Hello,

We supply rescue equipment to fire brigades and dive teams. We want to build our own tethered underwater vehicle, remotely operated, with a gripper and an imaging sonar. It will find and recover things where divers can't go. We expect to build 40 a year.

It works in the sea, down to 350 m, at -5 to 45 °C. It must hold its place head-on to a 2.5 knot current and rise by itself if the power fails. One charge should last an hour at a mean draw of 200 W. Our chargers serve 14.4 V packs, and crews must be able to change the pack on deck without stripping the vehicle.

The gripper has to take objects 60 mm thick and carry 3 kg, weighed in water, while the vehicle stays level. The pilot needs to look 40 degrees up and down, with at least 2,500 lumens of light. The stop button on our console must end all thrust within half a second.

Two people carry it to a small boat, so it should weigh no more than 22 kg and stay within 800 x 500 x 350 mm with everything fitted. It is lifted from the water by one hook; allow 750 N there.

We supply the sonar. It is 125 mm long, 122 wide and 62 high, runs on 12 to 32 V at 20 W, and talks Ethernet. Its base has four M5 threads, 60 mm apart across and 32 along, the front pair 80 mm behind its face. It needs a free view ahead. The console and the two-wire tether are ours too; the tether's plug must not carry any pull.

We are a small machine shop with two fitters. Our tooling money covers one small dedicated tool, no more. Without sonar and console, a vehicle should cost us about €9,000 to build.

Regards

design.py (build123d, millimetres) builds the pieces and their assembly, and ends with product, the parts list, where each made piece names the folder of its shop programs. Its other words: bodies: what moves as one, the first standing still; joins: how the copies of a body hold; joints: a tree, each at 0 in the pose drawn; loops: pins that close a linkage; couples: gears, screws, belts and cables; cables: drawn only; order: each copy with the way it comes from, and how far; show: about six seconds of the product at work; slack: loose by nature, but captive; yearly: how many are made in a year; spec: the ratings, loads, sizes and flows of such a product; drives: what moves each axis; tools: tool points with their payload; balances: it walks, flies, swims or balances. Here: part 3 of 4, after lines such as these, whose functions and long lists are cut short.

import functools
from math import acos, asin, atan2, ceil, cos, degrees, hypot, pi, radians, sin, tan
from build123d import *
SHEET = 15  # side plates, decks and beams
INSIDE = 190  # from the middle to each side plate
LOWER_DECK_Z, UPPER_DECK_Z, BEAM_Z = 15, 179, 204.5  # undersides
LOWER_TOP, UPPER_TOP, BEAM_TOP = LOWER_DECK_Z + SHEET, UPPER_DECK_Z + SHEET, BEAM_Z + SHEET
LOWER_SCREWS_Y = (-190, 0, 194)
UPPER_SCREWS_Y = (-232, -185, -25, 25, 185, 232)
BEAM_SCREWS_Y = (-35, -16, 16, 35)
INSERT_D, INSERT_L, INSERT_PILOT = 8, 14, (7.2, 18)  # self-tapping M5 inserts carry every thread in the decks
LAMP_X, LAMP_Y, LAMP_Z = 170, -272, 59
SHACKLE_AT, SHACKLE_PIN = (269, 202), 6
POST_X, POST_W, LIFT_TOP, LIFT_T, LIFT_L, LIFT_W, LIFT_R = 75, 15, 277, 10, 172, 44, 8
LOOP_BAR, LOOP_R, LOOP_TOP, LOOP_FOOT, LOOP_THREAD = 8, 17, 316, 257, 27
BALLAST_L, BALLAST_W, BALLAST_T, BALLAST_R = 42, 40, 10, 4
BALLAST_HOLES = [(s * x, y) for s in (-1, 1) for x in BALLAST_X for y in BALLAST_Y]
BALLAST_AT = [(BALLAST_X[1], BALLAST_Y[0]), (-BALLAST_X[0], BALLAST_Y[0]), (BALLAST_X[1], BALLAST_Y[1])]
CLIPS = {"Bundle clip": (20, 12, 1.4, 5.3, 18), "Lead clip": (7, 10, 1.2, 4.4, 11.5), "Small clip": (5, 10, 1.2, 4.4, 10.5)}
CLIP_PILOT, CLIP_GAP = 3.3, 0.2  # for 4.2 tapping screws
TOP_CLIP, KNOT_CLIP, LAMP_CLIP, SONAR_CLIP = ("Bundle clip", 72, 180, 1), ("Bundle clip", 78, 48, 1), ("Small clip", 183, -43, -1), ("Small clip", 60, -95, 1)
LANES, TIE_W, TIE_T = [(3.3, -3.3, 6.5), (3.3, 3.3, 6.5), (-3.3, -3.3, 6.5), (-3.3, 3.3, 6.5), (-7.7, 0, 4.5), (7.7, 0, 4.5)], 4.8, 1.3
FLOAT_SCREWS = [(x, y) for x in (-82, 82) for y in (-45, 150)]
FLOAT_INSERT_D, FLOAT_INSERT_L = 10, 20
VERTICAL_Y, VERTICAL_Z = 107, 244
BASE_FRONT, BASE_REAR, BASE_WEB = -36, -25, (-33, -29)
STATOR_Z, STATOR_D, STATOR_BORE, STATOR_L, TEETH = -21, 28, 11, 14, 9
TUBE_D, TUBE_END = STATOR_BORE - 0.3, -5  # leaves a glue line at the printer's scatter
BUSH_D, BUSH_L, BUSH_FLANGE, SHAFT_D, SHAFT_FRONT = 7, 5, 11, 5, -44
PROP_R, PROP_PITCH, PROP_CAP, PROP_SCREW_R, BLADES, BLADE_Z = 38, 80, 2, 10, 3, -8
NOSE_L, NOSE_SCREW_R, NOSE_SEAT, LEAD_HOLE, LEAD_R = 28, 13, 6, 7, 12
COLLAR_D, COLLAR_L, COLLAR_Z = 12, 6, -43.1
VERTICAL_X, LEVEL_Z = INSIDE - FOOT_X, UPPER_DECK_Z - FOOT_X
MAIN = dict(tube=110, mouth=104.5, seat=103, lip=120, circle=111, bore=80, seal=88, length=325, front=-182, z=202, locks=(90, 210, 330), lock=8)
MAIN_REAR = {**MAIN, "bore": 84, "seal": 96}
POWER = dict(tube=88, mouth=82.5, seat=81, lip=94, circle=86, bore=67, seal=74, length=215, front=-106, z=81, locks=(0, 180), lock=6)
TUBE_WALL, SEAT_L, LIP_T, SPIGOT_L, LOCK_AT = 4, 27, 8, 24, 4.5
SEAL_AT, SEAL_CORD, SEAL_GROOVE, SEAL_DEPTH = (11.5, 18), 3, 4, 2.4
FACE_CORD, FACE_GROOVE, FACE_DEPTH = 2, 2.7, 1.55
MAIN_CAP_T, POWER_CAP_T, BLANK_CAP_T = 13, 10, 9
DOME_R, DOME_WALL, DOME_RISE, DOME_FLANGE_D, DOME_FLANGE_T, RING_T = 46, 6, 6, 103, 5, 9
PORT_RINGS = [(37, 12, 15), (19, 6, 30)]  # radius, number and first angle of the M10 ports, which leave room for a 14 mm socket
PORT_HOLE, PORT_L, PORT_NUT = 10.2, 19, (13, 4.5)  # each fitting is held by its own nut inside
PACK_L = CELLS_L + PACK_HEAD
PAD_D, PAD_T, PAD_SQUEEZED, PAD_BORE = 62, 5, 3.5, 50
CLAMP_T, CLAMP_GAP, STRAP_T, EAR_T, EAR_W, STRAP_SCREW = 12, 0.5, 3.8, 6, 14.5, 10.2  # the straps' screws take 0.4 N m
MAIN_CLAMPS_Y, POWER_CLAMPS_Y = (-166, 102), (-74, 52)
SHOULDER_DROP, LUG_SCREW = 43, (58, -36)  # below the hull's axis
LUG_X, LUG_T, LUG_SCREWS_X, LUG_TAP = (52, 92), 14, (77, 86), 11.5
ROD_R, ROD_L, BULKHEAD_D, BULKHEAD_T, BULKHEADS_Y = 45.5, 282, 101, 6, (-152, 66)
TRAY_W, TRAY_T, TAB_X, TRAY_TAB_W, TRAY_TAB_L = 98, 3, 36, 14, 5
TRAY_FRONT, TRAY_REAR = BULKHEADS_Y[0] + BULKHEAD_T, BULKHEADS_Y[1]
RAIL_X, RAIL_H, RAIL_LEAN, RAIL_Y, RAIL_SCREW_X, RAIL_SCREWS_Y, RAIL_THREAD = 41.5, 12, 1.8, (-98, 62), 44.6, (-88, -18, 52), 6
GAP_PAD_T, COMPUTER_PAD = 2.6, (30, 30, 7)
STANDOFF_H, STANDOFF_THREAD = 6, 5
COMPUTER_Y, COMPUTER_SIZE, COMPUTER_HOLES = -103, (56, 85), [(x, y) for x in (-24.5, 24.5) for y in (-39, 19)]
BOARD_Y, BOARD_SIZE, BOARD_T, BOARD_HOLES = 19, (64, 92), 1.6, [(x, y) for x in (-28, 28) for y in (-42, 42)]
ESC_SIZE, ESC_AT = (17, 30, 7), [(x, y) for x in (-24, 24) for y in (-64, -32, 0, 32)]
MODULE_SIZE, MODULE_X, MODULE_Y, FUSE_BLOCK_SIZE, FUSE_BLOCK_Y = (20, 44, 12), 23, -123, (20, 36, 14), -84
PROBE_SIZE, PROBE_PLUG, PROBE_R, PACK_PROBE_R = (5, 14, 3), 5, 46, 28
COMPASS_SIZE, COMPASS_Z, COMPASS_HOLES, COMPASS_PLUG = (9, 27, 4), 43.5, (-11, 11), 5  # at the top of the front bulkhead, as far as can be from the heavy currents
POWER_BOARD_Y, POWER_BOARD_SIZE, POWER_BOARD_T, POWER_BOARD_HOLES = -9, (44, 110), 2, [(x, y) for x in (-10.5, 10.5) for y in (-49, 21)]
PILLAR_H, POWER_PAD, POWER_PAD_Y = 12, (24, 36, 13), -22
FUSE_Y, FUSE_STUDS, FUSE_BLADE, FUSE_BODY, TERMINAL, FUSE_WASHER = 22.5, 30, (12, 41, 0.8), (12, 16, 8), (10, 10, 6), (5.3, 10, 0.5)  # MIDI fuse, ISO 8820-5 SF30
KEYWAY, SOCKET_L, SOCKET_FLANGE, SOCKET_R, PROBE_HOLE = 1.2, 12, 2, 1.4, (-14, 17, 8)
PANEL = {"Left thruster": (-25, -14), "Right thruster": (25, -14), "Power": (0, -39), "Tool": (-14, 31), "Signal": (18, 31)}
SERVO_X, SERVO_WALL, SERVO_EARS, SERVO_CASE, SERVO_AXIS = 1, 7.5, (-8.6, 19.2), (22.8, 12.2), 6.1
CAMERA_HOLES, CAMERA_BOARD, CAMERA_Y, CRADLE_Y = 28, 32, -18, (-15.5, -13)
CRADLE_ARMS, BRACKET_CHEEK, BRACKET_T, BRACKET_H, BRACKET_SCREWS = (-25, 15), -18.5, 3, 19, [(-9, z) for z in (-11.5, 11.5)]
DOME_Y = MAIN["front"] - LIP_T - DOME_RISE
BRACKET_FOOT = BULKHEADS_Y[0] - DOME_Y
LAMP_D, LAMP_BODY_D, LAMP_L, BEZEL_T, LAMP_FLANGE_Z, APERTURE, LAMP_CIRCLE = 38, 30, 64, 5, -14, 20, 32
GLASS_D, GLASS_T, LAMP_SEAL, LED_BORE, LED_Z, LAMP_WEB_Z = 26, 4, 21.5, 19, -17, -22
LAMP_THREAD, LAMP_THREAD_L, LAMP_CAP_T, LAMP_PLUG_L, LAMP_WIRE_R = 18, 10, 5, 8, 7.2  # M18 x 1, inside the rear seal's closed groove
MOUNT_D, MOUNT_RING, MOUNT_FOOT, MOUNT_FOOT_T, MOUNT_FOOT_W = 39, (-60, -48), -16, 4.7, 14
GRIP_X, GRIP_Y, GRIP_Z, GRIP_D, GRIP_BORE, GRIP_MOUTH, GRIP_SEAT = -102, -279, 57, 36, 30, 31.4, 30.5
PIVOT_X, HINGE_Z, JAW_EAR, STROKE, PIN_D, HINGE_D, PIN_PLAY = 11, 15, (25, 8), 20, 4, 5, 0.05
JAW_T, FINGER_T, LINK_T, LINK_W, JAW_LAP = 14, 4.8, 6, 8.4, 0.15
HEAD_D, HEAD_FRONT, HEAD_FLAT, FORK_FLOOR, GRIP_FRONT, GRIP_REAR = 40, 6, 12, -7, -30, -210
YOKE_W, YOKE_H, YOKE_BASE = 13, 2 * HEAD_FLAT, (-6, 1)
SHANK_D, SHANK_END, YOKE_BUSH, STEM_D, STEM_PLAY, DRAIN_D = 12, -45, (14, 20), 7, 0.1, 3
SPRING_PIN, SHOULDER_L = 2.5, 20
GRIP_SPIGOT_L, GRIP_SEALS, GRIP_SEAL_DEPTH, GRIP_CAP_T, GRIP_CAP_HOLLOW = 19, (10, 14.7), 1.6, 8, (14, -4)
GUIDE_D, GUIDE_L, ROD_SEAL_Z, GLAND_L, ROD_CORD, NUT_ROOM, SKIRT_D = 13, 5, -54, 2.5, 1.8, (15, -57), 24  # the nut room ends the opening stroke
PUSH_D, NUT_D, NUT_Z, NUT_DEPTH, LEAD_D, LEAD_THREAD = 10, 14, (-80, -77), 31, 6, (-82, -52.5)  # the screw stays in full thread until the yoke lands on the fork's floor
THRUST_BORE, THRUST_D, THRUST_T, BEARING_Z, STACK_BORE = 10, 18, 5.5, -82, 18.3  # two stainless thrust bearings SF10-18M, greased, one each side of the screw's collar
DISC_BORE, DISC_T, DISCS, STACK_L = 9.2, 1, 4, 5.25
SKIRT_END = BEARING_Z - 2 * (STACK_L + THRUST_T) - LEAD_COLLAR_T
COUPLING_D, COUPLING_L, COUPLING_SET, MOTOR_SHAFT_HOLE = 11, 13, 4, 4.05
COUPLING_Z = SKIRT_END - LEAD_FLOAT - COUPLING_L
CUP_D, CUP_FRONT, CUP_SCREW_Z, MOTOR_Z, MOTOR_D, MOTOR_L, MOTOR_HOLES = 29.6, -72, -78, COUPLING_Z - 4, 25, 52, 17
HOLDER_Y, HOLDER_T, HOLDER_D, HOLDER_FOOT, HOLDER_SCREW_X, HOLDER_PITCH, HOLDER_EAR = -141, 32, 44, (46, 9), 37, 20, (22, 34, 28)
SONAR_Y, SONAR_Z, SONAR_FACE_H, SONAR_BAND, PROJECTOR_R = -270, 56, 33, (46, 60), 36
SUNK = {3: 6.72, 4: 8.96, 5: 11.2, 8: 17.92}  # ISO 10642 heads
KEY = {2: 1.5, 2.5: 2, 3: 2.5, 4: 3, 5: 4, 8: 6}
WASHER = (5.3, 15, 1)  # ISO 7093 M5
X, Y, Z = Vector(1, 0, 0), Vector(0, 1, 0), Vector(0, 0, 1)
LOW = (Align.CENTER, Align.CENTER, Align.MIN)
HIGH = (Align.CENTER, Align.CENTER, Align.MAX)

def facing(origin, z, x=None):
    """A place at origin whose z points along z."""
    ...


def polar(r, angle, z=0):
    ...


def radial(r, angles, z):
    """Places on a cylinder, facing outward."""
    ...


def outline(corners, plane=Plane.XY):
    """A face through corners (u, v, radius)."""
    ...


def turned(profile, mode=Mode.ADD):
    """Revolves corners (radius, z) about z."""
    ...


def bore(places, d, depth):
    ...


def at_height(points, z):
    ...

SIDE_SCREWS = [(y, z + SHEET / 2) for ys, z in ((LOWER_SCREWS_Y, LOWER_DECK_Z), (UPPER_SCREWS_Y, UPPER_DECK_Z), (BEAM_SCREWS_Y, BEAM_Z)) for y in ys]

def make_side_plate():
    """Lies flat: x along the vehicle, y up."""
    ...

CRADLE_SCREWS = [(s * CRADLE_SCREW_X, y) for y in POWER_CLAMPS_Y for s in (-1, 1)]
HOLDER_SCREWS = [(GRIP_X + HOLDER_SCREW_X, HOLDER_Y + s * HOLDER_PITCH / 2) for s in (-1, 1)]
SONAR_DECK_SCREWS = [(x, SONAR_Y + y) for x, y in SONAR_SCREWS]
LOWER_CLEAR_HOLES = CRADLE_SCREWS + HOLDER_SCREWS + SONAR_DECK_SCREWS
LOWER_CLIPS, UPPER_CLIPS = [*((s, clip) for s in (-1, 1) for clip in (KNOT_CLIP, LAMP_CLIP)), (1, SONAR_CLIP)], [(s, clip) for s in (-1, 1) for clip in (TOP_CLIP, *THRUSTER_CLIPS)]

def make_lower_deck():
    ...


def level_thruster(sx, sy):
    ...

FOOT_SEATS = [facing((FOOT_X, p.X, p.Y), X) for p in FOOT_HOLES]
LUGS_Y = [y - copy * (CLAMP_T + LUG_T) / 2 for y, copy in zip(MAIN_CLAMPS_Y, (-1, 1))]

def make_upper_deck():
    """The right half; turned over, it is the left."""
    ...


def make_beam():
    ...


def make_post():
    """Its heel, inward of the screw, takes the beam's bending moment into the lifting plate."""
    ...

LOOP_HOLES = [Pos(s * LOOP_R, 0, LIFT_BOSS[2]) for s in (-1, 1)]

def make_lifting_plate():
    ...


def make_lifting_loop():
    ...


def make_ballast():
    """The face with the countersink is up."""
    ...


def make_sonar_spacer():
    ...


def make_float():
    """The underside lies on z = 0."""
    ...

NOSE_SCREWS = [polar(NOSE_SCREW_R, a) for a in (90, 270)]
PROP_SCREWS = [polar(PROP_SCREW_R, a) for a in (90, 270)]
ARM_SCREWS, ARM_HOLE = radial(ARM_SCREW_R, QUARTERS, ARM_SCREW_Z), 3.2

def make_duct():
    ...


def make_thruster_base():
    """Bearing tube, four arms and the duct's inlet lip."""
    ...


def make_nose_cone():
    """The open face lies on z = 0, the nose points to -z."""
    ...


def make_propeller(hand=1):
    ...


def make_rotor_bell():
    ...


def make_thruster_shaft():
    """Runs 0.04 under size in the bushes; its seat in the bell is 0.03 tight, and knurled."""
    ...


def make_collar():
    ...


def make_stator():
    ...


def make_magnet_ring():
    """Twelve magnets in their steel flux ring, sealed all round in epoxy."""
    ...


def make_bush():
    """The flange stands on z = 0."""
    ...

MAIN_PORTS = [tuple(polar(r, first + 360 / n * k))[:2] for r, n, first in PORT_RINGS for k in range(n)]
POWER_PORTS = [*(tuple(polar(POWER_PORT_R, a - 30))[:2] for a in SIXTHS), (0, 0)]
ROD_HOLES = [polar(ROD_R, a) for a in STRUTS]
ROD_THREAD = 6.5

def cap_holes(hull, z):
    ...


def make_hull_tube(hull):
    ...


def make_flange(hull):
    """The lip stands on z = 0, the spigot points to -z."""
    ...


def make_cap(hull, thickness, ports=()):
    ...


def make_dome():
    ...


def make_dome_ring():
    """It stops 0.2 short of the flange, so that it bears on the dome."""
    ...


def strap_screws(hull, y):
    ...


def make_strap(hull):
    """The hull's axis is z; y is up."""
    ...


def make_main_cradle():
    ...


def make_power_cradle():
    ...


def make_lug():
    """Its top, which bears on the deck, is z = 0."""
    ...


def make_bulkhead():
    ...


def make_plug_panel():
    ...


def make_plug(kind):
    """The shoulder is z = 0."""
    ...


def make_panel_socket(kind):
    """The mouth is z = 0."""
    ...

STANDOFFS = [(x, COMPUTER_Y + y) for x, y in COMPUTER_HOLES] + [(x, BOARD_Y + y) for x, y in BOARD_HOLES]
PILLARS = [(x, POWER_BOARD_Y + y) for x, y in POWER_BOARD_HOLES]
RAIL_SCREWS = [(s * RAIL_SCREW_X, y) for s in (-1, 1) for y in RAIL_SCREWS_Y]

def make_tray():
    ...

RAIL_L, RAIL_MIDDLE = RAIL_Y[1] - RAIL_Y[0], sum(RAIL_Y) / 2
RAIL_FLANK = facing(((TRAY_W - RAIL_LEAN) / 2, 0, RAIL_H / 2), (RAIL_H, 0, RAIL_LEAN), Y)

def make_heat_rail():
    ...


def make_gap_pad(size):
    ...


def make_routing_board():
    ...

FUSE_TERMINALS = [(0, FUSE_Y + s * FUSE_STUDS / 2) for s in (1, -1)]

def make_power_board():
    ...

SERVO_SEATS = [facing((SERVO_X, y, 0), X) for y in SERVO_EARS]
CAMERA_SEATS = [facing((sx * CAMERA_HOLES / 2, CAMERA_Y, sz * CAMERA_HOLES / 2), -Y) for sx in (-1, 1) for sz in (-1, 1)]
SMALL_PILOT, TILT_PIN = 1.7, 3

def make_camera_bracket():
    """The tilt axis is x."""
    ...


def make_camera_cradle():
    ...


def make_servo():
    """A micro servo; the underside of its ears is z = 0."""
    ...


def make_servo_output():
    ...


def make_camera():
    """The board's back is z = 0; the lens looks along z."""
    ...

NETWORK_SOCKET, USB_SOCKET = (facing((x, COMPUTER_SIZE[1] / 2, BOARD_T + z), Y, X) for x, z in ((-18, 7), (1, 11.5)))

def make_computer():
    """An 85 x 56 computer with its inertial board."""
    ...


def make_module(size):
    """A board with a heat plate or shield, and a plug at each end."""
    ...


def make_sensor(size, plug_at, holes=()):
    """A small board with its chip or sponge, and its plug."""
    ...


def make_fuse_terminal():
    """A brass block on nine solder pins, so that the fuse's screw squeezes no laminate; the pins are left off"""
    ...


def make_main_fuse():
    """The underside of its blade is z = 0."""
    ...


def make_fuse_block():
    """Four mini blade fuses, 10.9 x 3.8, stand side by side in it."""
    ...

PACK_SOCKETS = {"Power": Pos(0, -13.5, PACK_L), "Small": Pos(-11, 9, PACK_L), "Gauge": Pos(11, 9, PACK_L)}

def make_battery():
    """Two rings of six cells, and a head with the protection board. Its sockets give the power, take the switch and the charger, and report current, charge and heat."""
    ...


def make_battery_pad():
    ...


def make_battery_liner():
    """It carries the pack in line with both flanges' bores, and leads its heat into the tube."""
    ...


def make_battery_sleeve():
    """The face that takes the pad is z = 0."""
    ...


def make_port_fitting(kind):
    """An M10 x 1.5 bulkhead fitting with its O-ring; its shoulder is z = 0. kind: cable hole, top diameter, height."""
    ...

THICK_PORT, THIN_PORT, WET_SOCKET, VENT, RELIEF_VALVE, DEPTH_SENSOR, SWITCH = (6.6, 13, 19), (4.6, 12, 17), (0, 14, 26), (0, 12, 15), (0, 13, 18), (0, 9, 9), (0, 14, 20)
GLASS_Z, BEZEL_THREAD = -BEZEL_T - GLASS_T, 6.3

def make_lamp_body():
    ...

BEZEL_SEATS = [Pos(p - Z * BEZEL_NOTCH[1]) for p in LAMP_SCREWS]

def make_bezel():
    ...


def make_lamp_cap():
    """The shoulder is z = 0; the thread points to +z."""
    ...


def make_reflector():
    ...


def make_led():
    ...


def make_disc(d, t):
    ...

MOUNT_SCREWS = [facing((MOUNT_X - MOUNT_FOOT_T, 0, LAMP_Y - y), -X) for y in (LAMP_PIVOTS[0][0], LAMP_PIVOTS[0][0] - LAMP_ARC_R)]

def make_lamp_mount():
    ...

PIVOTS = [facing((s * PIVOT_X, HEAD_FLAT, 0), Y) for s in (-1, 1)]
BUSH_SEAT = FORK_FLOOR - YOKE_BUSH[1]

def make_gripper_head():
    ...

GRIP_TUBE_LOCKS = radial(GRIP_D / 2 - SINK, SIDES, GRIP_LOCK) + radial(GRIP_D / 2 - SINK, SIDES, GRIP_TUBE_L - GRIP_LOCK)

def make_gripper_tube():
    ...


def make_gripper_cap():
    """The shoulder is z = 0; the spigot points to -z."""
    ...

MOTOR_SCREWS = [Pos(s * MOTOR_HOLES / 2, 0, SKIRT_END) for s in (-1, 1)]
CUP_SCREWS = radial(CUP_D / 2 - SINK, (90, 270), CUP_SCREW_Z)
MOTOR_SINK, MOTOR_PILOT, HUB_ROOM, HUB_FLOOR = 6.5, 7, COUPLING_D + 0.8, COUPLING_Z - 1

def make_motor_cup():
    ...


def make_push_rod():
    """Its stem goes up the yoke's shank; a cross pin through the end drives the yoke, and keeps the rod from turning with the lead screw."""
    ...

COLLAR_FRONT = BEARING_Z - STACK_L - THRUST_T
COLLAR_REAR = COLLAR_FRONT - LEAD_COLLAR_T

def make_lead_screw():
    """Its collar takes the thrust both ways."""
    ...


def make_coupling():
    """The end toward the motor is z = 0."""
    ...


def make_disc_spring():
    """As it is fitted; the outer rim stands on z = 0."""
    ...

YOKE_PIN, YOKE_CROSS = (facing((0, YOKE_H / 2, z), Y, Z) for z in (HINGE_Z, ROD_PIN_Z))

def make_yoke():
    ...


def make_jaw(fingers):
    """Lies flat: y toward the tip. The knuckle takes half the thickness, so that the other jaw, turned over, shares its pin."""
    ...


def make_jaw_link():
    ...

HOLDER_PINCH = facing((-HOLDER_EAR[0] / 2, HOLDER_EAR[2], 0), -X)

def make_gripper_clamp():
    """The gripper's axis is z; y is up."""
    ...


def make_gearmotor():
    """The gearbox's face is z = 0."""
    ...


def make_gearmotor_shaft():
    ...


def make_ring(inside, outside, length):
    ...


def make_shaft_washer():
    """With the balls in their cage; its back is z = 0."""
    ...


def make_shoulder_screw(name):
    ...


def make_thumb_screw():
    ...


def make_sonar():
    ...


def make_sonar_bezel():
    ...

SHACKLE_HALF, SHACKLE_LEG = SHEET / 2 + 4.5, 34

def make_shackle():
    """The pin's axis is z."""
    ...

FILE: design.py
def make_shackle_pin():
    top = SHACKLE_HALF + 3.5
    with BuildPart() as pin:
        turned([(0, -top), (SHACKLE_PIN / 2, -top), (SHACKLE_PIN / 2, top), (5, top), (5, top + 2), (0, top + 2)])
        extrude(outline([(-3.5, top + 2), (3.5, top + 2), (3.5, top + 13, 3), (-3.5, top + 13, 3)], Plane.XZ), 1.5, both=True)
    return pin.part


# ================================================================ standard parts
def socket(across, top, depth):
    with BuildSketch(Plane.XY.offset(top), mode=Mode.PRIVATE) as key:
        RegularPolygon(across / 2, 6, major_radius=False)
    extrude(key.sketch, -depth, mode=Mode.SUBTRACT)


def shank(d, length, top=0):
    return [(d / 2, top), (d / 2, -length + 0.12 * d), (0.38 * d, -length), (0, -length)]


@functools.cache
def make_screw(standard, d, length):
    with BuildPart() as screw:
        if standard == "ISO4762":
            head = {2: 3.8, 2.5: 4.5, 3: 5.5, 4: 7, 5: 8.5}[d] / 2
            turned([(0, d), (head - 0.08 * d, d), (head, 0.9 * d), (head, 0), *shank(d, length)])
            socket(KEY[d], d, 0.55 * d)
        elif standard == "ISO7380":
            turned([(0, 0.55 * d), (0.42 * d, 0.55 * d), (0.95 * d, 0.3 * d, 0.45 * d), (0.95 * d, 0), *shank(d, length)])
            socket(KEY[d] * 0.78, 0.55 * d, 0.35 * d)
        elif standard == "ISO10642":
            turned([(0, 0), (SUNK[d] / 2, 0), *shank(d, length, (d - SUNK[d]) / 2)])
            socket(KEY[d] * 0.8, 0, 0.45 * d)
        elif standard == "ISO4026":
            turned([(0, 0), *shank(d, length)])
            socket(d / 2, 0, 0.4 * d)
        else:  # pan-head tapping screw
            turned([(0, 0.83 * d), (0.62 * d, 0.83 * d), (0.95 * d, 0.48 * d), (0.95 * d, 0), (d / 2, 0), (d / 2, 0.8 * d - length), (0.1 * d, -length), (0, -length)])
            socket(0.7 * d, 0.83 * d, 0.5 * d)
    return screw.part


def make_nut(d, across, height, collar=0):
    """collar: the height of a lock nut's nylon ring."""
    with BuildPart() as nut:
        with BuildSketch():
            RegularPolygon(across / 2, 6, major_radius=False)
        extrude(amount=height)
        Cylinder(0.45 * across, height + collar, align=LOW)
        Hole(d / 2)
    return nut.part


def make_thread_insert():
    """Its top is z = 0."""
    with BuildPart() as insert:
        turned([(2.5, 0), (INSERT_D / 2, 0), (INSERT_D / 2, 1 - INSERT_L), (INSERT_D / 2 - 0.6, -INSERT_L), (2.5, -INSERT_L)])
    return insert.part


def make_cable_tie():
    """Drawn tight round a bundle, it sinks 0.2 into each lead's jacket."""
    with BuildPart() as tie:
        for grow, mode in ((TIE_T, Mode.ADD), (0, Mode.SUBTRACT)):
            with BuildSketch():
                for x, y, d in LANES:
                    with Locations((x, y)):
                        Circle(d / 2 - 0.2 + grow)
                make_hull()
            extrude(amount=TIE_W / 2, both=True, mode=mode)
        with Locations((LANES[-1][0] + LANES[-1][2] / 2 + 0.5, 0)):
            Box(5, 6, 7, align=(Align.MIN, Align.CENTER, Align.CENTER))
    return tie.part


def make_clip(kind):
    """It stands on z = 0; the bore runs along y, and the screw lies toward +x."""
    d, width, band, hole, reach = CLIPS[kind]
    loop, bend, end, leg = (d + band) / 2, 1 + band / 2, reach + width / 2, 1.5 * band + CLIP_GAP
    fall = asin((d / 2 + band - leg - bend) / (loop + bend))
    foot = (loop + bend) * cos(fall)
    with BuildPart() as clip:
        with BuildLine(Plane.XZ) as path:
            Line((end, band / 2), (0, band / 2))
            CenterArc((0, d / 2 + band), loop, -90, -270 - degrees(fall))
            CenterArc((foot, leg + bend), bend, 180 - degrees(fall), 90 + degrees(fall))
            Line((foot, leg), (end, leg))
        with BuildSketch(Plane(origin=(end, 0, band / 2), x_dir=Y, z_dir=-X)):
            Rectangle(width, band)
        sweep(path=path.line)
        bore([Pos(reach, 0, leg + band / 2)], hole, leg + band / 2)
        fillet(clip.edges().filter_by(Axis.Z).group_by(Axis.X)[-1], 0.4 * width)
    return clip.part


def make_spring_pin():
    with BuildPart() as pin:
        Cylinder(SPRING_PIN / 2, YOKE_H, align=HIGH)
        chamfer(pin.edges().filter_by(GeomType.CIRCLE), 0.25)
        Hole(SPRING_PIN / 2 - 0.5)
        Box(SPRING_PIN, 0.3, YOKE_H, align=(Align.MIN, Align.CENTER, Align.MAX), mode=Mode.SUBTRACT)
    return pin.part


def make_foot_insert():
    with BuildPart() as insert:
        Cylinder(2, 5, align=HIGH)
        Hole(1.5)
    return insert.part


def make_tray_rod():
    with BuildPart() as rod:
        Cylinder(1.5, ROD_L, align=HIGH)
    return rod.part


def make_standoff(height):
    with BuildPart() as standoff:
        with BuildSketch():
            RegularPolygon(2.5, 6, major_radius=False)
        extrude(amount=height)
        Cylinder(1.25, TRAY_T, align=HIGH)
        bore([Pos(0, 0, height)], 2.5, STANDOFF_THREAD)
    return standoff.part


def make_o_ring(inside, cord):
    with BuildPart() as ring:
        Torus((inside + cord) / 2, cord / 2)
    return ring.part


# ================================================================ where everything goes
CORNERS = [(-1, -1), (1, -1), (-1, 1), (1, 1)]
THRUSTERS = [level_thruster(*c) for c in CORNERS] + [facing((sx * VERTICAL_X, sy * VERTICAL_Y, VERTICAL_Z), Z, X * sx) for sx, sy in CORNERS]
THRUSTER_NAMES = [f"{'front' if sy < 0 else 'rear'} {'left' if sx < 0 else 'right'} {kind} thruster" for kind in ("horizontal", "vertical") for sx, sy in CORNERS]
MOTORS = [place * Rot(0, 0, 180 * (k < 4)) for k, place in enumerate(THRUSTERS)]  # the horizontal thrusters' leads leave upward
RIGHT_HANDED, LEFT_HANDED = (0, 3, 4, 7), (1, 2, 5, 6)


def ends(hull):
    """The front and the rear end of a hull's tube, facing outward with y up."""
    return [facing((0, hull["front"], hull["z"]), -Y, X), facing((0, hull["front"] + hull["length"], hull["z"]), Y, -X)]


def each(places, inner):
    return [p * q for p in places for q in inner]


def up(z):
    return [Pos(0, 0, z)]


def from_below(points, z):
    return [facing((x, y, z), -Z) for x, y in points]


MAIN_ENDS, POWER_ENDS = ends(MAIN), ends(POWER)
MAIN_TUBE, POWER_TUBE = (facing((0, h["front"], h["z"]), Y, -X) for h in (MAIN, POWER))

MAIN_FACE, POWER_FACE = MAIN_ENDS[1] * Pos(0, 0, LIP_T + MAIN_CAP_T), POWER_ENDS[1] * Pos(0, 0, LIP_T + POWER_CAP_T)
MAIN_CLAMPS = [facing((0, y, MAIN["z"]), Y * s, -X * s) for y, s in zip(MAIN_CLAMPS_Y, (-1, 1))]
POWER_CLAMPS = [facing((0, y, POWER["z"]), -Y, X) for y in POWER_CLAMPS_Y]
LUGS = [facing((0, y, UPPER_DECK_Z), Z, X * s) for y in LUGS_Y for s in (-1, 1)]
LAMPS = [facing((s * LAMP_X, LAMP_Y, LAMP_Z), -Y, X * s) for s in (-1, 1)]
GRIPPER, HOLDER = facing((GRIP_X, GRIP_Y, GRIP_Z), -Y, X), facing((GRIP_X, HOLDER_Y, GRIP_Z), -Y, X)
GRIP_TUBE, GRIP_CAP = GRIPPER * Pos(0, 0, GRIP_REAR), GRIPPER * facing((0, 0, GRIP_REAR), -Z, X)
JAWS = [GRIPPER * facing((0, 0, 0), Y * s, -X * s) for s in (1, -1)]
THRUST_BEARINGS = [GRIPPER * Pos(0, 0, COLLAR_FRONT), GRIPPER * facing((0, 0, COLLAR_REAR), -Z)]
DISC_SPRINGS = [GRIPPER * facing((0, 0, seat + s * (k + k % 2) * STACK_L / DISCS), Z * s * (-1) ** k) for seat, s in ((BEARING_Z - STACK_L, 1), (SKIRT_END + STACK_L, -1)) for k in range(DISCS)]
JAW_EARS = [facing((s * JAW_EAR[0], JAW_T / 2, JAW_EAR[1]), Y) for s in (-1, 1)]
TILT, SONAR = Pos(0, DOME_Y, MAIN["z"]), Pos(0, SONAR_Y, SONAR_Z)
SERVO = TILT * facing((SERVO_X, 0, 0), X, -Y)
TRAY_UNDER, TRAY_TOP = MAIN["z"] - TRAY_T / 2, MAIN["z"] + TRAY_T / 2
DECK_OF_BOARDS = TRAY_TOP + STANDOFF_H
BULKHEADS = [facing((0, y + BULKHEAD_T, MAIN["z"]), -Y, X) for y in BULKHEADS_Y]
BULKHEAD_BACK = BULKHEADS_Y[1] + BULKHEAD_T
COMPUTER, PACK = Pos(0, COMPUTER_Y, DECK_OF_BOARDS), POWER_TUBE * Pos(0, 0, PAD_SQUEEZED - LIP_T)
RAILS = [facing((0, RAIL_MIDDLE, TRAY_TOP), Z, X * s) for s in (-1, 1)]
PANEL_SOCKETS = {kind: facing((x, BULKHEAD_BACK + SOCKET_FLANGE, MAIN["z"] + z), Y, -X) for kind, (x, z) in PANEL.items()}
POWER_BOARD = facing((0, POWER_BOARD_Y, TRAY_UNDER - PILLAR_H), -Z, -X)
FUSE_SEAT = POWER_BOARD_T + TERMINAL[2]
BUNDLE = [(71, 152, 158), (72, 137, 120), (81, 121, 78), (81, 90, 50)]  # the middle of the right-hand bundle of cables, between its two clips
SHACKLE = facing((INSIDE + SHEET / 2, *SHACKLE_AT), X, (0, cos(radians(55)), -sin(radians(55))))


def port(side, ring, angle):
    """A port of the main cap; the angle runs from the horizontal on that side."""
    p = polar(PORT_RINGS[ring][0], angle)
    return MAIN_FACE * Pos(-side * p.X, p.Y) * Rot(0, 0, -side * angle)


def clip_foot(side, clip):
    """Where a clip stands on the lower deck, or hangs under the upper."""
    _, x, y, way = clip
    z, out = (LOWER_TOP, Z) if (side, clip) in LOWER_CLIPS else (UPPER_DECK_Z, -Z)
    return facing((side * x, y, z), out, X * side * way)


def clip_bore(side, clip):
    """A point just behind a clip's bore, and one just ahead of it."""
    d, width, band = CLIPS[clip[0]][:3]
    middle = (clip_foot(side, clip) * Pos(0, 0, d / 2 + band)).position
    return [middle + Y * s * (width / 2 + 2) for s in (1, -1)]


def bundle(side):
    """Places along the bundle on that side, from clip to clip, with z along it and x outward."""
    points = [*clip_bore(side, TOP_CLIP), *(Vector(side * x, y, z) for x, y, z in BUNDLE), *clip_bore(side, KNOT_CLIP)]
    ways = [-Y, -Y, *((b - a).normalized() for a, b in zip(points[1:], points[3:-1])), -Y, -Y]
    return [facing(p, w, (X - w * w.X) * side) for p, w in zip(points, ways)]


THRUSTER_PORTS = [port(sx, 0, angle) for angle in (-15, -45, 45, 15) for sx in (-1, 1)]
SUPPLY_PORTS, DEPTH_PORT, TETHER_PORT = [port(s, 0, -75) for s in (-1, 1)], port(-1, 0, 75), port(1, 0, 75)
LAMP_PORTS, TOOL_PORTS, VENT_PORT, DATA_PORT = [port(s, 1, 30) for s in (-1, 1)], [port(s, 1, -30) for s in (-1, 1)], port(1, 1, 90), port(1, 1, -90)
SWITCH_PORT, *BATTERY_PORTS, CHARGE_PORT, BATTERY_VENT_PORT, RELIEF_PORT, BATTERY_DATA_PORT = (POWER_FACE * Pos(*p) for p in POWER_PORTS)
LAMP_GLANDS, GRIP_GLAND = each(LAMPS, [facing((0, 0, -LAMP_L - LAMP_CAP_T), -Z)]), GRIP_CAP * Pos(0, 0, GRIP_CAP_T)
SEALS = [Pos(0, 0, -z) for z in SEAL_AT]
FACE_SEAL = up(LIP_T - FACE_DEPTH / 2)

# Small parts that go in along their own z.
AT = {
    "Frame screw": [facing((s * (INSIDE + SHEET), y, z), X * s) for s in (-1, 1) for y, z in SIDE_SCREWS],
    "Frame insert": [facing((s * INSIDE, y, z), X * s) for s in (-1, 1) for y, z in SIDE_SCREWS if z < BEAM_Z],
    "Ballast insert": from_below(BALLAST_HOLES, LOWER_DECK_Z),
    "Foot insert": each(THRUSTERS, FOOT_SEATS),
    "Foot screw": each(THRUSTERS, [s * Pos(0, 0, SHEET) for s in FOOT_SEATS]),
    "Arm screw": each(THRUSTERS, [p * Pos(0, 0, 0.04) for p in ARM_SCREWS]),
    "Nose screw": each(THRUSTERS, [facing(p + Z * (BASE_FRONT - NOSE_SEAT), -Z) for p in NOSE_SCREWS]),
    "Propeller screw, thread lock": each(THRUSTERS, [Pos(p + Z * PROP_CAP) for p in PROP_SCREWS]),
    "Collar set screw, thread lock": each(THRUSTERS, radial(SHAFT_D / 2 - 0.02 + 3, [0], COLLAR_Z + COLLAR_L / 2)),
    "Thruster bush": each(THRUSTERS, [Pos(0, 0, TUBE_END), facing((0, 0, BASE_FRONT), -Z)]),
    "Cap screw": [MAIN_ENDS[0] * p for p in cap_holes(MAIN, LIP_T + RING_T)] + [end * p for end, t in zip(POWER_ENDS, (BLANK_CAP_T, POWER_CAP_T)) for p in cap_holes(POWER, LIP_T + t)],
    "Main cap screw": [MAIN_ENDS[1] * p for p in cap_holes(MAIN, LIP_T + MAIN_CAP_T)],
    "Lock screw": each(MAIN_ENDS, radial(MAIN["tube"] / 2, MAIN["locks"], -LOCK_AT)),
    "Battery lock screw": each(POWER_ENDS, radial(POWER["tube"] / 2, POWER["locks"], -LOCK_AT)),
    "Strap screw": each(MAIN_CLAMPS, strap_screws(MAIN, CLAMP_GAP / 2 + EAR_T)) + each(POWER_CLAMPS, strap_screws(POWER, CLAMP_GAP / 2 + EAR_T)),
    "Cradle screw": each(MAIN_CLAMPS, [Pos(s * LUG_SCREW[0], LUG_SCREW[1], CLAMP_T / 2) for s in (-1, 1)]),
    "Lug screw": each(LUGS, at_height([(x, 0) for x in LUG_SCREWS_X], SHEET)),
    "Deck washer": from_below(LOWER_CLEAR_HOLES, LOWER_DECK_Z),
    "Deck screw": from_below(CRADLE_SCREWS + HOLDER_SCREWS, LOWER_DECK_Z - WASHER[2]),
    "Sonar screw": from_below(SONAR_DECK_SCREWS, LOWER_DECK_Z - WASHER[2]),
    "Ballast": from_below(BALLAST_AT, LOWER_DECK_Z - BALLAST_T),
    "Ballast screw": from_below(BALLAST_AT, LOWER_DECK_Z - BALLAST_T),
    "Float insert": from_below(FLOAT_SCREWS, UPPER_TOP),
    "Float screw": from_below(FLOAT_SCREWS, UPPER_DECK_Z),
    "Post screw": [Pos(s * POST_X, 0, LIFT_TOP) for s in (-1, 1)],
    "Loop jam nut": each(up(LIFT_TOP), LOOP_HOLES),
    "Loop nut": from_below([(s * LOOP_R, 0) for s in (-1, 1)], LIFT_TOP - LIFT_T),
    "Thick penetrator": THRUSTER_PORTS + SUPPLY_PORTS + BATTERY_PORTS,
    "Thin penetrator": LAMP_PORTS + TOOL_PORTS + LAMP_GLANDS + [GRIP_GLAND, DATA_PORT, BATTERY_DATA_PORT],
    "Tether socket": [TETHER_PORT],
    "Charge socket": [CHARGE_PORT],
    "Vent plug": [VENT_PORT, BATTERY_VENT_PORT],
    "Relief valve": [RELIEF_PORT],
    "Depth sensor": [DEPTH_PORT],
    "Main switch": [SWITCH_PORT],
    "Port nut": [face * facing((*p, -t), -Z) for face, ports, t in ((MAIN_FACE, MAIN_PORTS, MAIN_CAP_T), (POWER_FACE, POWER_PORTS, POWER_CAP_T)) for p in ports],
    **{f"{kind} {half}": [place] for kind, place in PANEL_SOCKETS.items() for half in ("socket", "plug")},
    **{f"{kind} plug": [PACK * place] for kind, place in PACK_SOCKETS.items()},
    "Power plug": [PANEL_SOCKETS["Power"], PACK * PACK_SOCKETS["Power"]],
    "USB plug": [COMPUTER * USB_SOCKET],
    "Network plug": [COMPUTER * NETWORK_SOCKET],
    "Cable tie": [place for s in (-1, 1) for place in bundle(s)[3:5]],
    **{kind: [clip_foot(s, clip) for s, clip in LOWER_CLIPS + UPPER_CLIPS if clip[0] == kind] for kind in CLIPS},
    "Clip screw": [clip_foot(s, clip) * Pos(CLIPS[clip[0]][4], 0, 2 * CLIPS[clip[0]][2] + CLIP_GAP) for s, clip in LOWER_CLIPS + UPPER_CLIPS],
    "Tray rod": [MAIN_ENDS[1] * facing(p + Z * (ROD_THREAD - SPIGOT_L - ROD_L), -Z) for p in ROD_HOLES],
    "Tray nut": [facing((p.X, BULKHEAD_BACK + 2.4, MAIN["z"] + p.Y), -Y) for p in ROD_HOLES],
    "Tray lock nut": [facing((p.X, BULKHEADS_Y[0], MAIN["z"] + p.Y), -Y) for p in ROD_HOLES],
    "Standoff": at_height(STANDOFFS, TRAY_TOP),
    "Pillar": from_below(PILLARS, TRAY_UNDER),
    "Board screw": at_height(STANDOFFS, DECK_OF_BOARDS + BOARD_T) + from_below(PILLARS, TRAY_UNDER - PILLAR_H - POWER_BOARD_T),
    "Speed controller": [facing((x, y, TRAY_UNDER), -Z, X) for x, y in ESC_AT],
    "Rail screw": from_below(RAIL_SCREWS, TRAY_UNDER),
    "Gap pad": each(RAILS, [RAIL_FLANK]),
    "Tether modem": [facing((MODULE_X, MODULE_Y, TRAY_UNDER), -Z, X)],
    "Network switch": [facing((-MODULE_X, MODULE_Y, TRAY_UNDER), -Z, X)],
    "Fuse block": [facing((0, FUSE_BLOCK_Y, TRAY_UNDER), -Z, X)],
    "Power board pad": [facing((0, POWER_BOARD_Y + POWER_PAD_Y, TRAY_UNDER), -Z, X)],
    "Fuse terminal": each([POWER_BOARD], at_height(FUSE_TERMINALS, POWER_BOARD_T)),
    "Main fuse": [POWER_BOARD * Pos(0, FUSE_Y, FUSE_SEAT)],
    "Fuse washer": each([POWER_BOARD], at_height(FUSE_TERMINALS, FUSE_SEAT + FUSE_BLADE[2])),
    "Fuse screw": each([POWER_BOARD], at_height(FUSE_TERMINALS, FUSE_SEAT + FUSE_BLADE[2] + FUSE_WASHER[2])),
    "Compass": [facing((0, TRAY_FRONT, MAIN["z"] + COMPASS_Z), Y, Z)],
    "Compass screw": [facing((x, TRAY_FRONT + BOARD_T, MAIN["z"] + COMPASS_Z), Y) for x in COMPASS_HOLES],
    "Leak probe": [MAIN_ENDS[1] * facing((0, -PROBE_R, -SPIGOT_L), -Z, Y), POWER_FACE * facing((0, -PACK_PROBE_R, -POWER_CAP_T), -Z, Y)],
    "Bracket screw": [TILT * facing((x, BRACKET_FOOT - 4, z), -Y) for x, z in BRACKET_SCREWS],
    "Servo screw": [TILT * p * Pos(0, 0, 2.5) for p in SERVO_SEATS],
    "Camera screw": [TILT * p * Pos(0, 0, BOARD_T) for p in CAMERA_SEATS],
    "Spline screw": [TILT * facing((CRADLE_ARMS[1] + BRACKET_T, 0, 0), X)],
    "Bezel screw": each(LAMPS, BEZEL_SEATS),
    "Lamp screw": each(LAMPS, MOUNT_SCREWS),
    "Lamp nut": each(LAMPS, [p * facing((0, 0, -MOUNT_FOOT_T - SHEET), -Z) for p in MOUNT_SCREWS]),
    "Lamp set screw": each(LAMPS, radial(LAMP_BODY_D / 2 + 4, [180], sum(MOUNT_RING) / 2)),
    "Gripper screw": each([GRIP_TUBE], GRIP_TUBE_LOCKS) + each([GRIPPER], CUP_SCREWS),
    "Motor screw": each([GRIPPER], [p * Pos(0, 0, -MOTOR_SINK) for p in MOTOR_SCREWS]),
    "Lead set screw, thread lock": each([GRIPPER], radial(COUPLING_D / 2, [90], COUPLING_Z + COUPLING_SET)),
    "Jaw pin, thread lock": each([GRIPPER], PIVOTS),
    "Jaw hinge pin": [GRIPPER * YOKE_PIN],
    "Hinge nut": [GRIPPER * YOKE_PIN * facing((0, 0, -YOKE_H), -Z)],
    "Link pin": each([GRIPPER], JAW_EARS),
    "Link nut": each([GRIPPER], [p * facing((0, 0, -JAW_T), -Z) for p in JAW_EARS]),
    "Spring pin": [GRIPPER * YOKE_CROSS],
    "Thumb screw": [HOLDER * HOLDER_PINCH],
}

SCREWS = {  # all A4 stainless; the machine screws have a nylon locking patch
    "Frame screw": ("ISO7380", 5, 30), "Foot screw": ("ISO7380", 3, 20), "Arm screw": ("TAPPING", 2.9, 9.5), "Nose screw": ("TAPPING", 2.9, 13),
    "Propeller screw, thread lock": ("ISO7380", 3, 6), "Collar set screw, thread lock": ("ISO4026", 3, 3), "Cap screw": ("ISO4762", 3, 16), "Main cap screw": ("ISO4762", 3, 20),
    "Lock screw": ("ISO7380", 3, MAIN["lock"]), "Battery lock screw": ("ISO7380", 3, POWER["lock"]), "Strap screw": ("ISO4762", 4, 16), "Cradle screw": ("ISO4762", 4, 25), "Lug screw": ("ISO7380", 4, 25),
    "Deck screw": ("ISO7380", 5, 25), "Sonar screw": ("ISO7380", 5, 50), "Ballast screw": ("ISO10642", 5, 25), "Float screw": ("ISO7380", 5, 30),
    "Post screw": ("ISO10642", 8, 70), "Board screw": ("ISO4762", 2.5, 6), "Clip screw": ("TAPPING", 4.2, 16), "Bracket screw": ("ISO4762", 3, 10), "Fuse screw": ("ISO4762", 5, 6), "Rail screw": ("ISO4762", 2.5, 8),
    "Servo screw": ("TAPPING", 2.2, 9.5), "Camera screw": ("TAPPING", 2.2, 6.5), "Compass screw": ("TAPPING", 2.2, 6.5), "Spline screw": ("ISO4762", 2, 6), "Bezel screw": ("ISO4762", 2.5, 8),
    "Lamp screw": ("ISO10642", 4, 25), "Lamp set screw": ("ISO4026", 4, 4), "Gripper screw": ("ISO10642", 3, 6), "Motor screw": ("ISO4762", 3, 16),
    "Lead set screw, thread lock": ("ISO4026", 3, 4),
}


def copies(places, piece):
    return [place * piece for place in places]


def screws(name):
    return copies(AT[name], make_screw(*SCREWS[name]))


if __name__ == "__main__":
    assembly = Compound(children=[
        Pos(0, 0, LOWER_DECK_Z) * make_lower_deck(),  # Lower deck-1
        *copies([facing((x, 0, 0), X, Y) for x in (-INSIDE - SHEET, INSIDE)], make_side_plate()),  # Side plate
        *copies([facing((0, 0, UPPER_TOP), -Z, -X), Pos(0, 0, UPPER_DECK_Z)], make_upper_deck()),  # Upper deck
        *copies([facing((0, 0, BEAM_Z), Z, X * s) for s in (-1, 1)], make_beam()),  # Beam
        *copies(AT["Frame insert"], make_thread_insert()),  # Frame insert
        *copies(AT["Ballast insert"], make_thread_insert()),  # Ballast insert
        *copies([facing((0, 0, BEAM_TOP), Z, X * s) for s in (-1, 1)], make_post()),  # Post
        Pos(0, 0, LIFT_TOP) * make_lifting_plate(),  # Lifting plate-1
        Pos(0, 0, LOOP_FOOT) * make_lifting_loop(),  # Lifting loop-1
        *copies(AT["Loop jam nut"], make_nut(8, 13, 4)),  # Loop jam nut
        *copies(AT["Loop nut"], make_nut(8, 13, 6.8, 2.4)),  # Loop nut
        Pos(0, 0, UPPER_TOP) * make_float(),  # Float-1
        *copies(each(AT["Float insert"], up(-FLOAT_INSERT_L)), make_ring(5, FLOAT_INSERT_D, FLOAT_INSERT_L)),  # Float insert
        *copies(AT["Ballast"], make_ballast()),  # Ballast
        SHACKLE * make_shackle(),  # Shackle-1
        SHACKLE * make_shackle_pin(),  # Shackle pin-1
        *copies(THRUSTERS, make_duct()),  # Duct
        *copies(AT["Foot insert"], make_foot_insert()),  # Foot insert
        *copies(MOTORS, make_thruster_base()),  # Thruster base
        *copies(each(MOTORS, up(BASE_FRONT)), make_nose_cone()),  # Nose cone
        *copies(each(THRUSTERS, up(STATOR_Z)), make_stator()),  # Stator
        *copies(AT["Thruster bush"], make_bush()),  # Thruster bush
        *copies(THRUSTERS, make_rotor_bell()),  # Rotor bell
        *copies(each(THRUSTERS, up(STATOR_Z)), make_magnet_ring()),  # Rotor magnets
        *copies(THRUSTERS, make_thruster_shaft()),  # Thruster shaft
        *copies(each(THRUSTERS, up(COLLAR_Z)), make_collar()),  # Shaft collar
        *copies([THRUSTERS[k] for k in RIGHT_HANDED], make_propeller(1)),  # Right-hand propeller
        *copies([THRUSTERS[k] for k in LEFT_HANDED], make_propeller(-1)),  # Left-hand propeller
        MAIN_TUBE * make_hull_tube(MAIN),  # Electronics hull tube-1
        MAIN_ENDS[0] * make_flange(MAIN),  # Electronics hull flange-1
        MAIN_ENDS[1] * make_flange(MAIN_REAR),  # Electronics hull rear flange-1
        *copies(each(MAIN_ENDS, SEALS), make_o_ring(98, SEAL_CORD)),  # Electronics hull O-ring
        MAIN_ENDS[0] * FACE_SEAL[0] * make_o_ring(MAIN["seal"], FACE_CORD),  # Electronics face O-ring-1
        MAIN_ENDS[1] * FACE_SEAL[0] * make_o_ring(MAIN_REAR["seal"], FACE_CORD),  # Electronics cap O-ring-1
        MAIN_ENDS[0] * Pos(0, 0, LIP_T) * make_dome(),  # Dome-1
        MAIN_ENDS[0] * Pos(0, 0, LIP_T) * make_dome_ring(),  # Dome ring-1
        MAIN_ENDS[1] * Pos(0, 0, LIP_T) * make_cap(MAIN, MAIN_CAP_T, MAIN_PORTS),  # Electronics hull cap-1
        POWER_TUBE * make_hull_tube(POWER),  # Battery hull tube-1
        *copies(POWER_ENDS, make_flange(POWER)),  # Battery hull flange
        *copies(each(POWER_ENDS, SEALS), make_o_ring(76, SEAL_CORD)),  # Battery hull O-ring
        *copies(each(POWER_ENDS, FACE_SEAL), make_o_ring(POWER["seal"], FACE_CORD)),  # Battery face O-ring
        POWER_ENDS[0] * Pos(0, 0, LIP_T) * make_cap(POWER, BLANK_CAP_T),  # Battery hull front cap-1
        POWER_ENDS[1] * Pos(0, 0, LIP_T) * make_cap(POWER, POWER_CAP_T, POWER_PORTS),  # Battery hull rear cap-1
        POWER_TUBE * Pos(0, 0, POWER["length"] / 2) * make_battery_liner(),  # Battery liner-1
        PACK * make_battery(),  # Battery-1
        PACK * Pos(0, 0, PACK_L + PAD_SQUEEZED) * make_battery_sleeve(),  # Battery sleeve-1
        *copies(each([PACK], up(-PAD_SQUEEZED) + up(PACK_L + PAD_SQUEEZED - PAD_T)), make_battery_pad()),  # Battery pad
        *copies(AT["Thick penetrator"], make_port_fitting(THICK_PORT)),  # Thick penetrator
        *copies(AT["Thin penetrator"], make_port_fitting(THIN_PORT)),  # Thin penetrator
        *copies(AT["Tether socket"], make_port_fitting(WET_SOCKET)),  # Tether socket
        *copies(AT["Charge socket"], make_port_fitting(WET_SOCKET)),  # Charge socket
        *copies(AT["Relief valve"], make_port_fitting(RELIEF_VALVE)),  # Relief valve
        *copies(AT["Vent plug"], make_port_fitting(VENT)),  # Vent plug
        *copies(AT["Depth sensor"], make_port_fitting(DEPTH_SENSOR)),  # Depth sensor
        *copies(AT["Main switch"], make_port_fitting(SWITCH)),  # Main switch
        *copies(AT["Port nut"], make_nut(10, *PORT_NUT)),  # Port nut
        *copies(AT["Cable tie"], make_cable_tie()),  # Cable tie
        *copies(AT["Bundle clip"], make_clip("Bundle clip")),  # Bundle clip
        *copies(AT["Lead clip"], make_clip("Lead clip")),  # Lead clip
        *copies(AT["Small clip"], make_clip("Small clip")),  # Small clip
        *copies(MAIN_CLAMPS, make_main_cradle()),  # Upper cradle
        *copies(MAIN_CLAMPS, make_strap(MAIN)),  # Upper strap
        *copies(LUGS, make_lug()),  # Cradle lug
        *copies(POWER_CLAMPS, make_power_cradle()),  # Lower cradle
        *copies(POWER_CLAMPS, make_strap(POWER)),  # Lower strap
        BULKHEADS[0] * make_bulkhead(),  # Bulkhead-1
        BULKHEADS[1] * make_plug_panel(),  # Plug panel-1
        *copies(AT["Left thruster socket"], make_panel_socket("Left thruster")),  # Left thruster socket
        *copies(AT["Right thruster socket"], make_panel_socket("Right thruster")),  # Right thruster socket
        *copies(AT["Power socket"], make_panel_socket("Power")),  # Power socket
        *copies(AT["Tool socket"], make_panel_socket("Tool")),  # Tool socket
        *copies(AT["Signal socket"], make_panel_socket("Signal")),  # Signal socket
        *copies(AT["Left thruster plug"], make_plug("Left thruster")),  # Left thruster plug
        *copies(AT["Right thruster plug"], make_plug("Right thruster")),  # Right thruster plug
        *copies(AT["Power plug"], make_plug("Power")),  # Power plug
        *copies(AT["Tool plug"], make_plug("Tool")),  # Tool plug
        *copies(AT["Signal plug"], make_plug("Signal")),  # Signal plug
        *copies(AT["Small plug"], make_plug("Small")),  # Small plug
        *copies(AT["Gauge plug"], make_plug("Gauge")),  # Gauge plug
        *copies(AT["USB plug"], make_plug("USB")),  # USB plug
        *copies(AT["Network plug"], make_plug("Network")),  # Network plug
        Pos(0, 0, TRAY_UNDER) * make_tray(),  # Tray-1
        *copies(RAILS, make_heat_rail()),  # Heat rail
        *copies(AT["Gap pad"], make_gap_pad((RAIL_L, RAIL_H, GAP_PAD_T))),  # Gap pad
        Pos(0, COMPUTER_Y - 12, TRAY_TOP) * make_gap_pad(COMPUTER_PAD),  # Computer pad-1
        *copies(AT["Tray rod"], make_tray_rod()),  # Tray rod
        *copies(AT["Tray nut"], make_nut(3, 5.5, 2.4)),  # Tray nut
        *copies(AT["Tray lock nut"], make_nut(3, 5.5, 2.4, 1.6)),  # Tray lock nut
        *copies(AT["Standoff"], make_standoff(STANDOFF_H)),  # Standoff
        *copies(AT["Pillar"], make_standoff(PILLAR_H)),  # Pillar
        COMPUTER * make_computer(),  # Computer-1
        Pos(0, BOARD_Y, DECK_OF_BOARDS) * make_routing_board(),  # Routing board-1
        *copies(AT["Speed controller"], make_module(ESC_SIZE)),  # Speed controller
        POWER_BOARD * make_power_board(),  # Power board-1
        *copies(AT["Power board pad"], make_gap_pad(POWER_PAD)),  # Power board pad
        *copies(AT["Fuse terminal"], make_fuse_terminal()),  # Fuse terminal
        *copies(AT["Fuse washer"], make_ring(*FUSE_WASHER)),  # Fuse washer
        *copies(AT["Tether modem"], make_module(MODULE_SIZE)),  # Tether modem
        *copies(AT["Network switch"], make_module(MODULE_SIZE)),  # Network switch
        *copies(AT["Main fuse"], make_main_fuse()),  # Main fuse
        *copies(AT["Compass"], make_sensor(COMPASS_SIZE, COMPASS_PLUG, COMPASS_HOLES)),  # Compass
        *copies(AT["Fuse block"], make_fuse_block()),  # Fuse block
        *copies(AT["Leak probe"], make_sensor(PROBE_SIZE, PROBE_PLUG)),  # Leak probe
        TILT * make_camera_bracket(),  # Camera bracket-1
        SERVO * make_servo(),  # Tilt servo-1
        SERVO * make_servo_output(),  # Tilt servo output-1
        TILT * make_camera_cradle(),  # Camera cradle-1

        TILT * facing((CRADLE_ARMS[0] - 0.5, 0, 0), X) * make_disc(TILT_PIN, 10),  # Tilt pin-1
        TILT * facing((0, CAMERA_Y, 0), -Y, X) * make_camera(),  # Camera-1
        *copies(LAMPS, make_lamp_body()),  # Lamp body
        *copies(LAMPS, make_bezel()),  # Lamp bezel
        *copies(each(LAMPS, up(GLASS_Z)), make_disc(GLASS_D, GLASS_T)),  # Lamp window
        *copies(each(LAMPS, up(GLASS_Z - FACE_DEPTH / 2) + up(FACE_DEPTH / 2 - LAMP_L)), make_o_ring(LAMP_SEAL, FACE_CORD)),  # Lamp O-ring
        *copies(LAMPS, make_reflector()),  # Reflector
        *copies(each(LAMPS, up(LED_Z)), make_led()),  # Lamp LED
        *copies(each(LAMPS, up(LAMP_WEB_Z - 18)), make_disc(12, 18)),  # Lamp driver
        *copies(each(LAMPS, up(-LAMP_L)), make_lamp_cap()),  # Lamp cap
        *copies(LAMPS, make_lamp_mount()),  # Lamp mount
        *copies(AT["Lamp nut"], make_nut(4, 7, 3.2, 1.8)),  # Lamp nut
        GRIPPER * make_gripper_head(),  # Gripper head-1
        GRIP_TUBE * make_gripper_tube(),  # Gripper tube-1
        GRIP_CAP * make_gripper_cap(),  # Gripper cap-1
        *copies(each([GRIPPER * Pos(0, 0, GRIP_FRONT), GRIP_CAP], [Pos(0, 0, -z) for z in GRIP_SEALS]), make_o_ring(27, FACE_CORD)),  # Gripper O-ring
        GRIPPER * Pos(0, 0, ROD_SEAL_Z + GLAND_L / 2) * make_o_ring(PUSH_D, ROD_CORD),  # Rod seal-1
        GRIPPER * Pos(0, 0, ROD_SEAL_Z + GLAND_L) * make_ring(PUSH_D, GUIDE_D, GUIDE_L),  # Rod guide bush-1
        GRIPPER * Pos(0, 0, BUSH_SEAT) * make_ring(SHANK_D, *YOKE_BUSH),  # Yoke guide bush-1
        GRIPPER * make_push_rod(),  # Push rod-1
        GRIPPER * make_yoke(),  # Yoke-1
        *copies(AT["Spring pin"], make_spring_pin()),  # Spring pin
        JAWS[0] * make_jaw(2),  # Left jaw-1
        JAWS[1] * make_jaw(1),  # Right jaw-1
        *copies(each(JAWS, [facing((PIVOT_X, 0, 0), Z, Vector(JAW_EAR) - X * PIVOT_X)]), make_jaw_link()),  # Jaw link
        *copies(AT["Link pin"], make_shoulder_screw("Link pin")),  # Link pin
        *copies(AT["Link nut"], make_nut(3, 5.5, 2.4, 1.6)),  # Link nut
        *copies(AT["Jaw hinge pin"], make_shoulder_screw("Jaw hinge pin")),  # Jaw hinge pin
        *copies(AT["Hinge nut"], make_nut(4, 7, 3.2, 1.8)),  # Hinge nut
        *copies(AT["Jaw pin, thread lock"], make_shoulder_screw("Jaw pin, thread lock")),  # Jaw pin, thread lock
        GRIPPER * make_lead_screw(),  # Lead screw-1
        *copies(THRUST_BEARINGS, make_shaft_washer()),  # Lead bearing shaft washer
        *copies(each(THRUST_BEARINGS, up(THRUST_T - 1.7)), make_ring(THRUST_BORE + 0.2, THRUST_D, 1.7)),  # Lead bearing housing washer
        *copies(DISC_SPRINGS, make_disc_spring()),  # Disc spring
        GRIPPER * Pos(0, 0, COUPLING_Z) * make_coupling(),  # Drive coupling-1
        GRIPPER * make_motor_cup(),  # Motor cup-1
        GRIPPER * Pos(0, 0, MOTOR_Z) * make_gearmotor(),  # Gripper gearmotor-1
        GRIPPER * Pos(0, 0, MOTOR_Z) * make_gearmotor_shaft(),  # Gripper gearmotor shaft-1
        GRIPPER * Pos(0, 0, MOTOR_Z - MOTOR_L - 9) * make_disc(24, 9),  # Gripper controller-1
        HOLDER * make_gripper_clamp(),  # Gripper clamp-1
        *copies(AT["Thumb screw"], make_thumb_screw()),  # Thumb screw
        SONAR * make_sonar(),  # Sonar-1
        SONAR * make_sonar_bezel(),  # Sonar bezel-1
        SONAR * make_sonar_spacer(),  # Sonar spacer-1
        *copies(AT["Deck washer"], make_ring(*WASHER)),  # Deck washer
        *screws("Frame screw"),  # Frame screw
        *screws("Foot screw"),  # Foot screw
        *screws("Arm screw"),  # Arm screw
        *screws("Nose screw"),  # Nose screw
        *screws("Propeller screw, thread lock"),  # Propeller screw, thread lock
        *screws("Collar set screw, thread lock"),  # Collar set screw, thread lock
        *screws("Cap screw"),  # Cap screw
        *screws("Main cap screw"),  # Main cap screw
        *screws("Lock screw"),  # Lock screw
        *screws("Battery lock screw"),  # Battery lock screw
        *screws("Strap screw"),  # Strap screw
        *screws("Cradle screw"),  # Cradle screw
        *screws("Lug screw"),  # Lug screw
        *screws("Deck screw"),  # Deck screw
        *screws("Sonar screw"),  # Sonar screw
        *screws("Ballast screw"),  # Ballast screw
        *screws("Float screw"),  # Float screw
        *screws("Post screw"),  # Post screw
        *screws("Board screw"),  # Board screw
        *screws("Clip screw"),  # Clip screw
        *screws("Bracket screw"),  # Bracket screw
        *screws("Fuse screw"),  # Fuse screw
        *screws("Rail screw"),  # Rail screw
        *screws("Servo screw"),  # Servo screw
        *screws("Camera screw"),  # Camera screw
        *screws("Compass screw"),  # Compass screw
        *screws("Spline screw"),  # Spline screw
        *screws("Bezel screw"),  # Bezel screw
        *screws("Lamp screw"),  # Lamp screw
        *screws("Lamp set screw"),  # Lamp set screw
        *screws("Gripper screw"),  # Gripper screw
        *screws("Motor screw"),  # Motor screw
        *screws("Lead set screw, thread lock"),  # Lead set screw, thread lock
    ])


# ================================================================ order of assembly
def vec(v):
    return [round(c, 5) + 0.0 for c in Vector(v)]


def spot(place, x=0, y=0, z=0):
    return (place * Pos(x, y, z)).position


def way(place, x=0, y=0, z=1):
    return vec(spot(place, x, y, z) - place.position)


def named(name, *numbers):
    return [f"{name}-{n}" for n in numbers or range(1, len(AT[name]) + 1)]


def put(copy, side=None, travel=0):
    return {"put": [copy], **({"from": vec(side), "travel": travel} if side is not None else {})}


def fit(name, *numbers, travel=None):
    """Steps for the small parts of that name, those that come the same way in one step."""
    steps = {}
    for n in numbers or range(1, len(AT[name]) + 1):
        steps.setdefault(tuple(way(AT[name][n - 1])), []).append(f"{name}-{n}")
    return [{"put": group, "from": list(side), "travel": travel or SCREWS[name][2] + 2} for side, group in steps.items()]


def batch(n, size):
    """The numbers of the n-th set of that size."""
    return range((n - 1) * size + 1, n * size + 1)


def propeller(n):
    return f"Right-hand propeller-{RIGHT_HANDED.index(n - 1) + 1}" if n - 1 in RIGHT_HANDED else f"Left-hand propeller-{LEFT_HANDED.index(n - 1) + 1}"


def thruster_steps(n):
    tail = Vector(way(THRUSTERS[n - 1]))
    return [
        {"group": f"rotor {n}", "steps": [put(f"Rotor bell-{n}"), put(f"Thruster shaft-{n}", tail, 50), put(f"Rotor magnets-{n}", -tail, 45)]},
        {"group": f"motor {n}", "steps": [put(f"Thruster base-{n}"), put(f"Stator-{n}", tail, 20), *fit("Thruster bush", *batch(n, 2), travel=8), put(f"@rotor {n}", tail, 45), put(f"Shaft collar-{n}", -tail, 10),
                                          *fit("Collar set screw, thread lock", n), put(propeller(n), tail, 28), *fit("Propeller screw, thread lock", *batch(n, 2)), put(f"Nose cone-{n}", -tail, 12), *fit("Nose screw", *batch(n, 2), travel=30)]},
        {"group": f"thruster {n}", "steps": [put(f"Duct-{n}"), *fit("Foot insert", *batch(n, 4), travel=8), put(f"@motor {n}", -tail, 40), *fit("Arm screw", *batch(n, 4))]},
    ]


def flange_steps(flange, rings, face, out):
    return [put(flange), *(put(ring, -out, 25) for ring in rings), put(face, out, 5)]


def battery_flange(n):
    return flange_steps(f"Battery hull flange-{n}", named("Battery hull O-ring", *batch(n, 2)), f"Battery face O-ring-{n}", Y * (2 * n - 3))


def ports(*names):
    """Each fitting with its numbers."""
    return [step for name, *numbers in names for step in fit(name, *numbers, travel=PORT_L + 2)]


def jaw_steps(n, side):
    return {"group": f"{side.lower()} jaw", "steps": [put(f"{side} jaw-1"), put(f"Jaw link-{n}", Y, 14), *fit("Link pin", n, travel=JAW_T + 8), *fit("Link nut", n, travel=8)]}


def bearing_steps(n):
    out = way(THRUST_BEARINGS[n - 1])
    return [{"put": [f"Lead bearing shaft washer-{n}", f"Lead bearing housing washer-{n}"], "from": out, "travel": 42}, *(put(disc, out, 38) for disc in named("Disc spring", *batch(n, DISCS)))]


def clip_steps(clips):
    """The leads are threaded through the clips later, before their contacts latch into the plugs."""
    every = LOWER_CLIPS + UPPER_CLIPS
    numbers = {kind: [n for n, c in enumerate((c for c in every if c[1][0] == kind), 1) if c in clips] for kind in CLIPS}
    return [*(step for kind in CLIPS if numbers[kind] for step in fit(kind, *numbers[kind], travel=5)), *fit("Clip screw", *(every.index(c) + 1 for c in clips))]


def lamp_steps(n):
    return {"group": f"lamp {n}", "steps": [put(f"Lamp body-{n}"), put(f"Lamp LED-{n}", -Y, 16), put(f"Lamp driver-{n}", Y, 45), put(f"Reflector-{n}", -Y, 14), put(f"Lamp O-ring-{2 * n - 1}", -Y, 8), put(f"Lamp window-{n}", -Y, 8),
                                            put(f"Lamp bezel-{n}", -Y, 8), *fit("Bezel screw", *batch(n, 4)), put(f"Lamp O-ring-{2 * n}", Y, 5), put(f"Lamp cap-{n}", Y, 12), *ports(("Thin penetrator", 4 + n))]}


def side_steps(n):
    inward, first = X * (3 - 2 * n), (n - 1) * len(SIDE_SCREWS) + len(LOWER_SCREWS_Y) + len(UPPER_SCREWS_Y) + 1
    steps = [put(f"Side plate-{n}"), put(f"Beam-{n}", inward, 10), *fit("Frame screw", *range(first, first + len(BEAM_SCREWS_Y)))]
    for t in (4 + n, 6 + n):
        steps += [put(f"@thruster {t}", inward, 10), *fit("Foot screw", *batch(t, 4))]
    steps += [put(f"Lamp mount-{n}", inward, 10), *fit("Lamp screw", *batch(n, 2)), *fit("Lamp nut", *batch(n, 2), travel=8), put(f"@lamp {n}", -Y, 75), *fit("Lamp set screw", n)]
    return {"group": f"side {n}", "steps": steps}
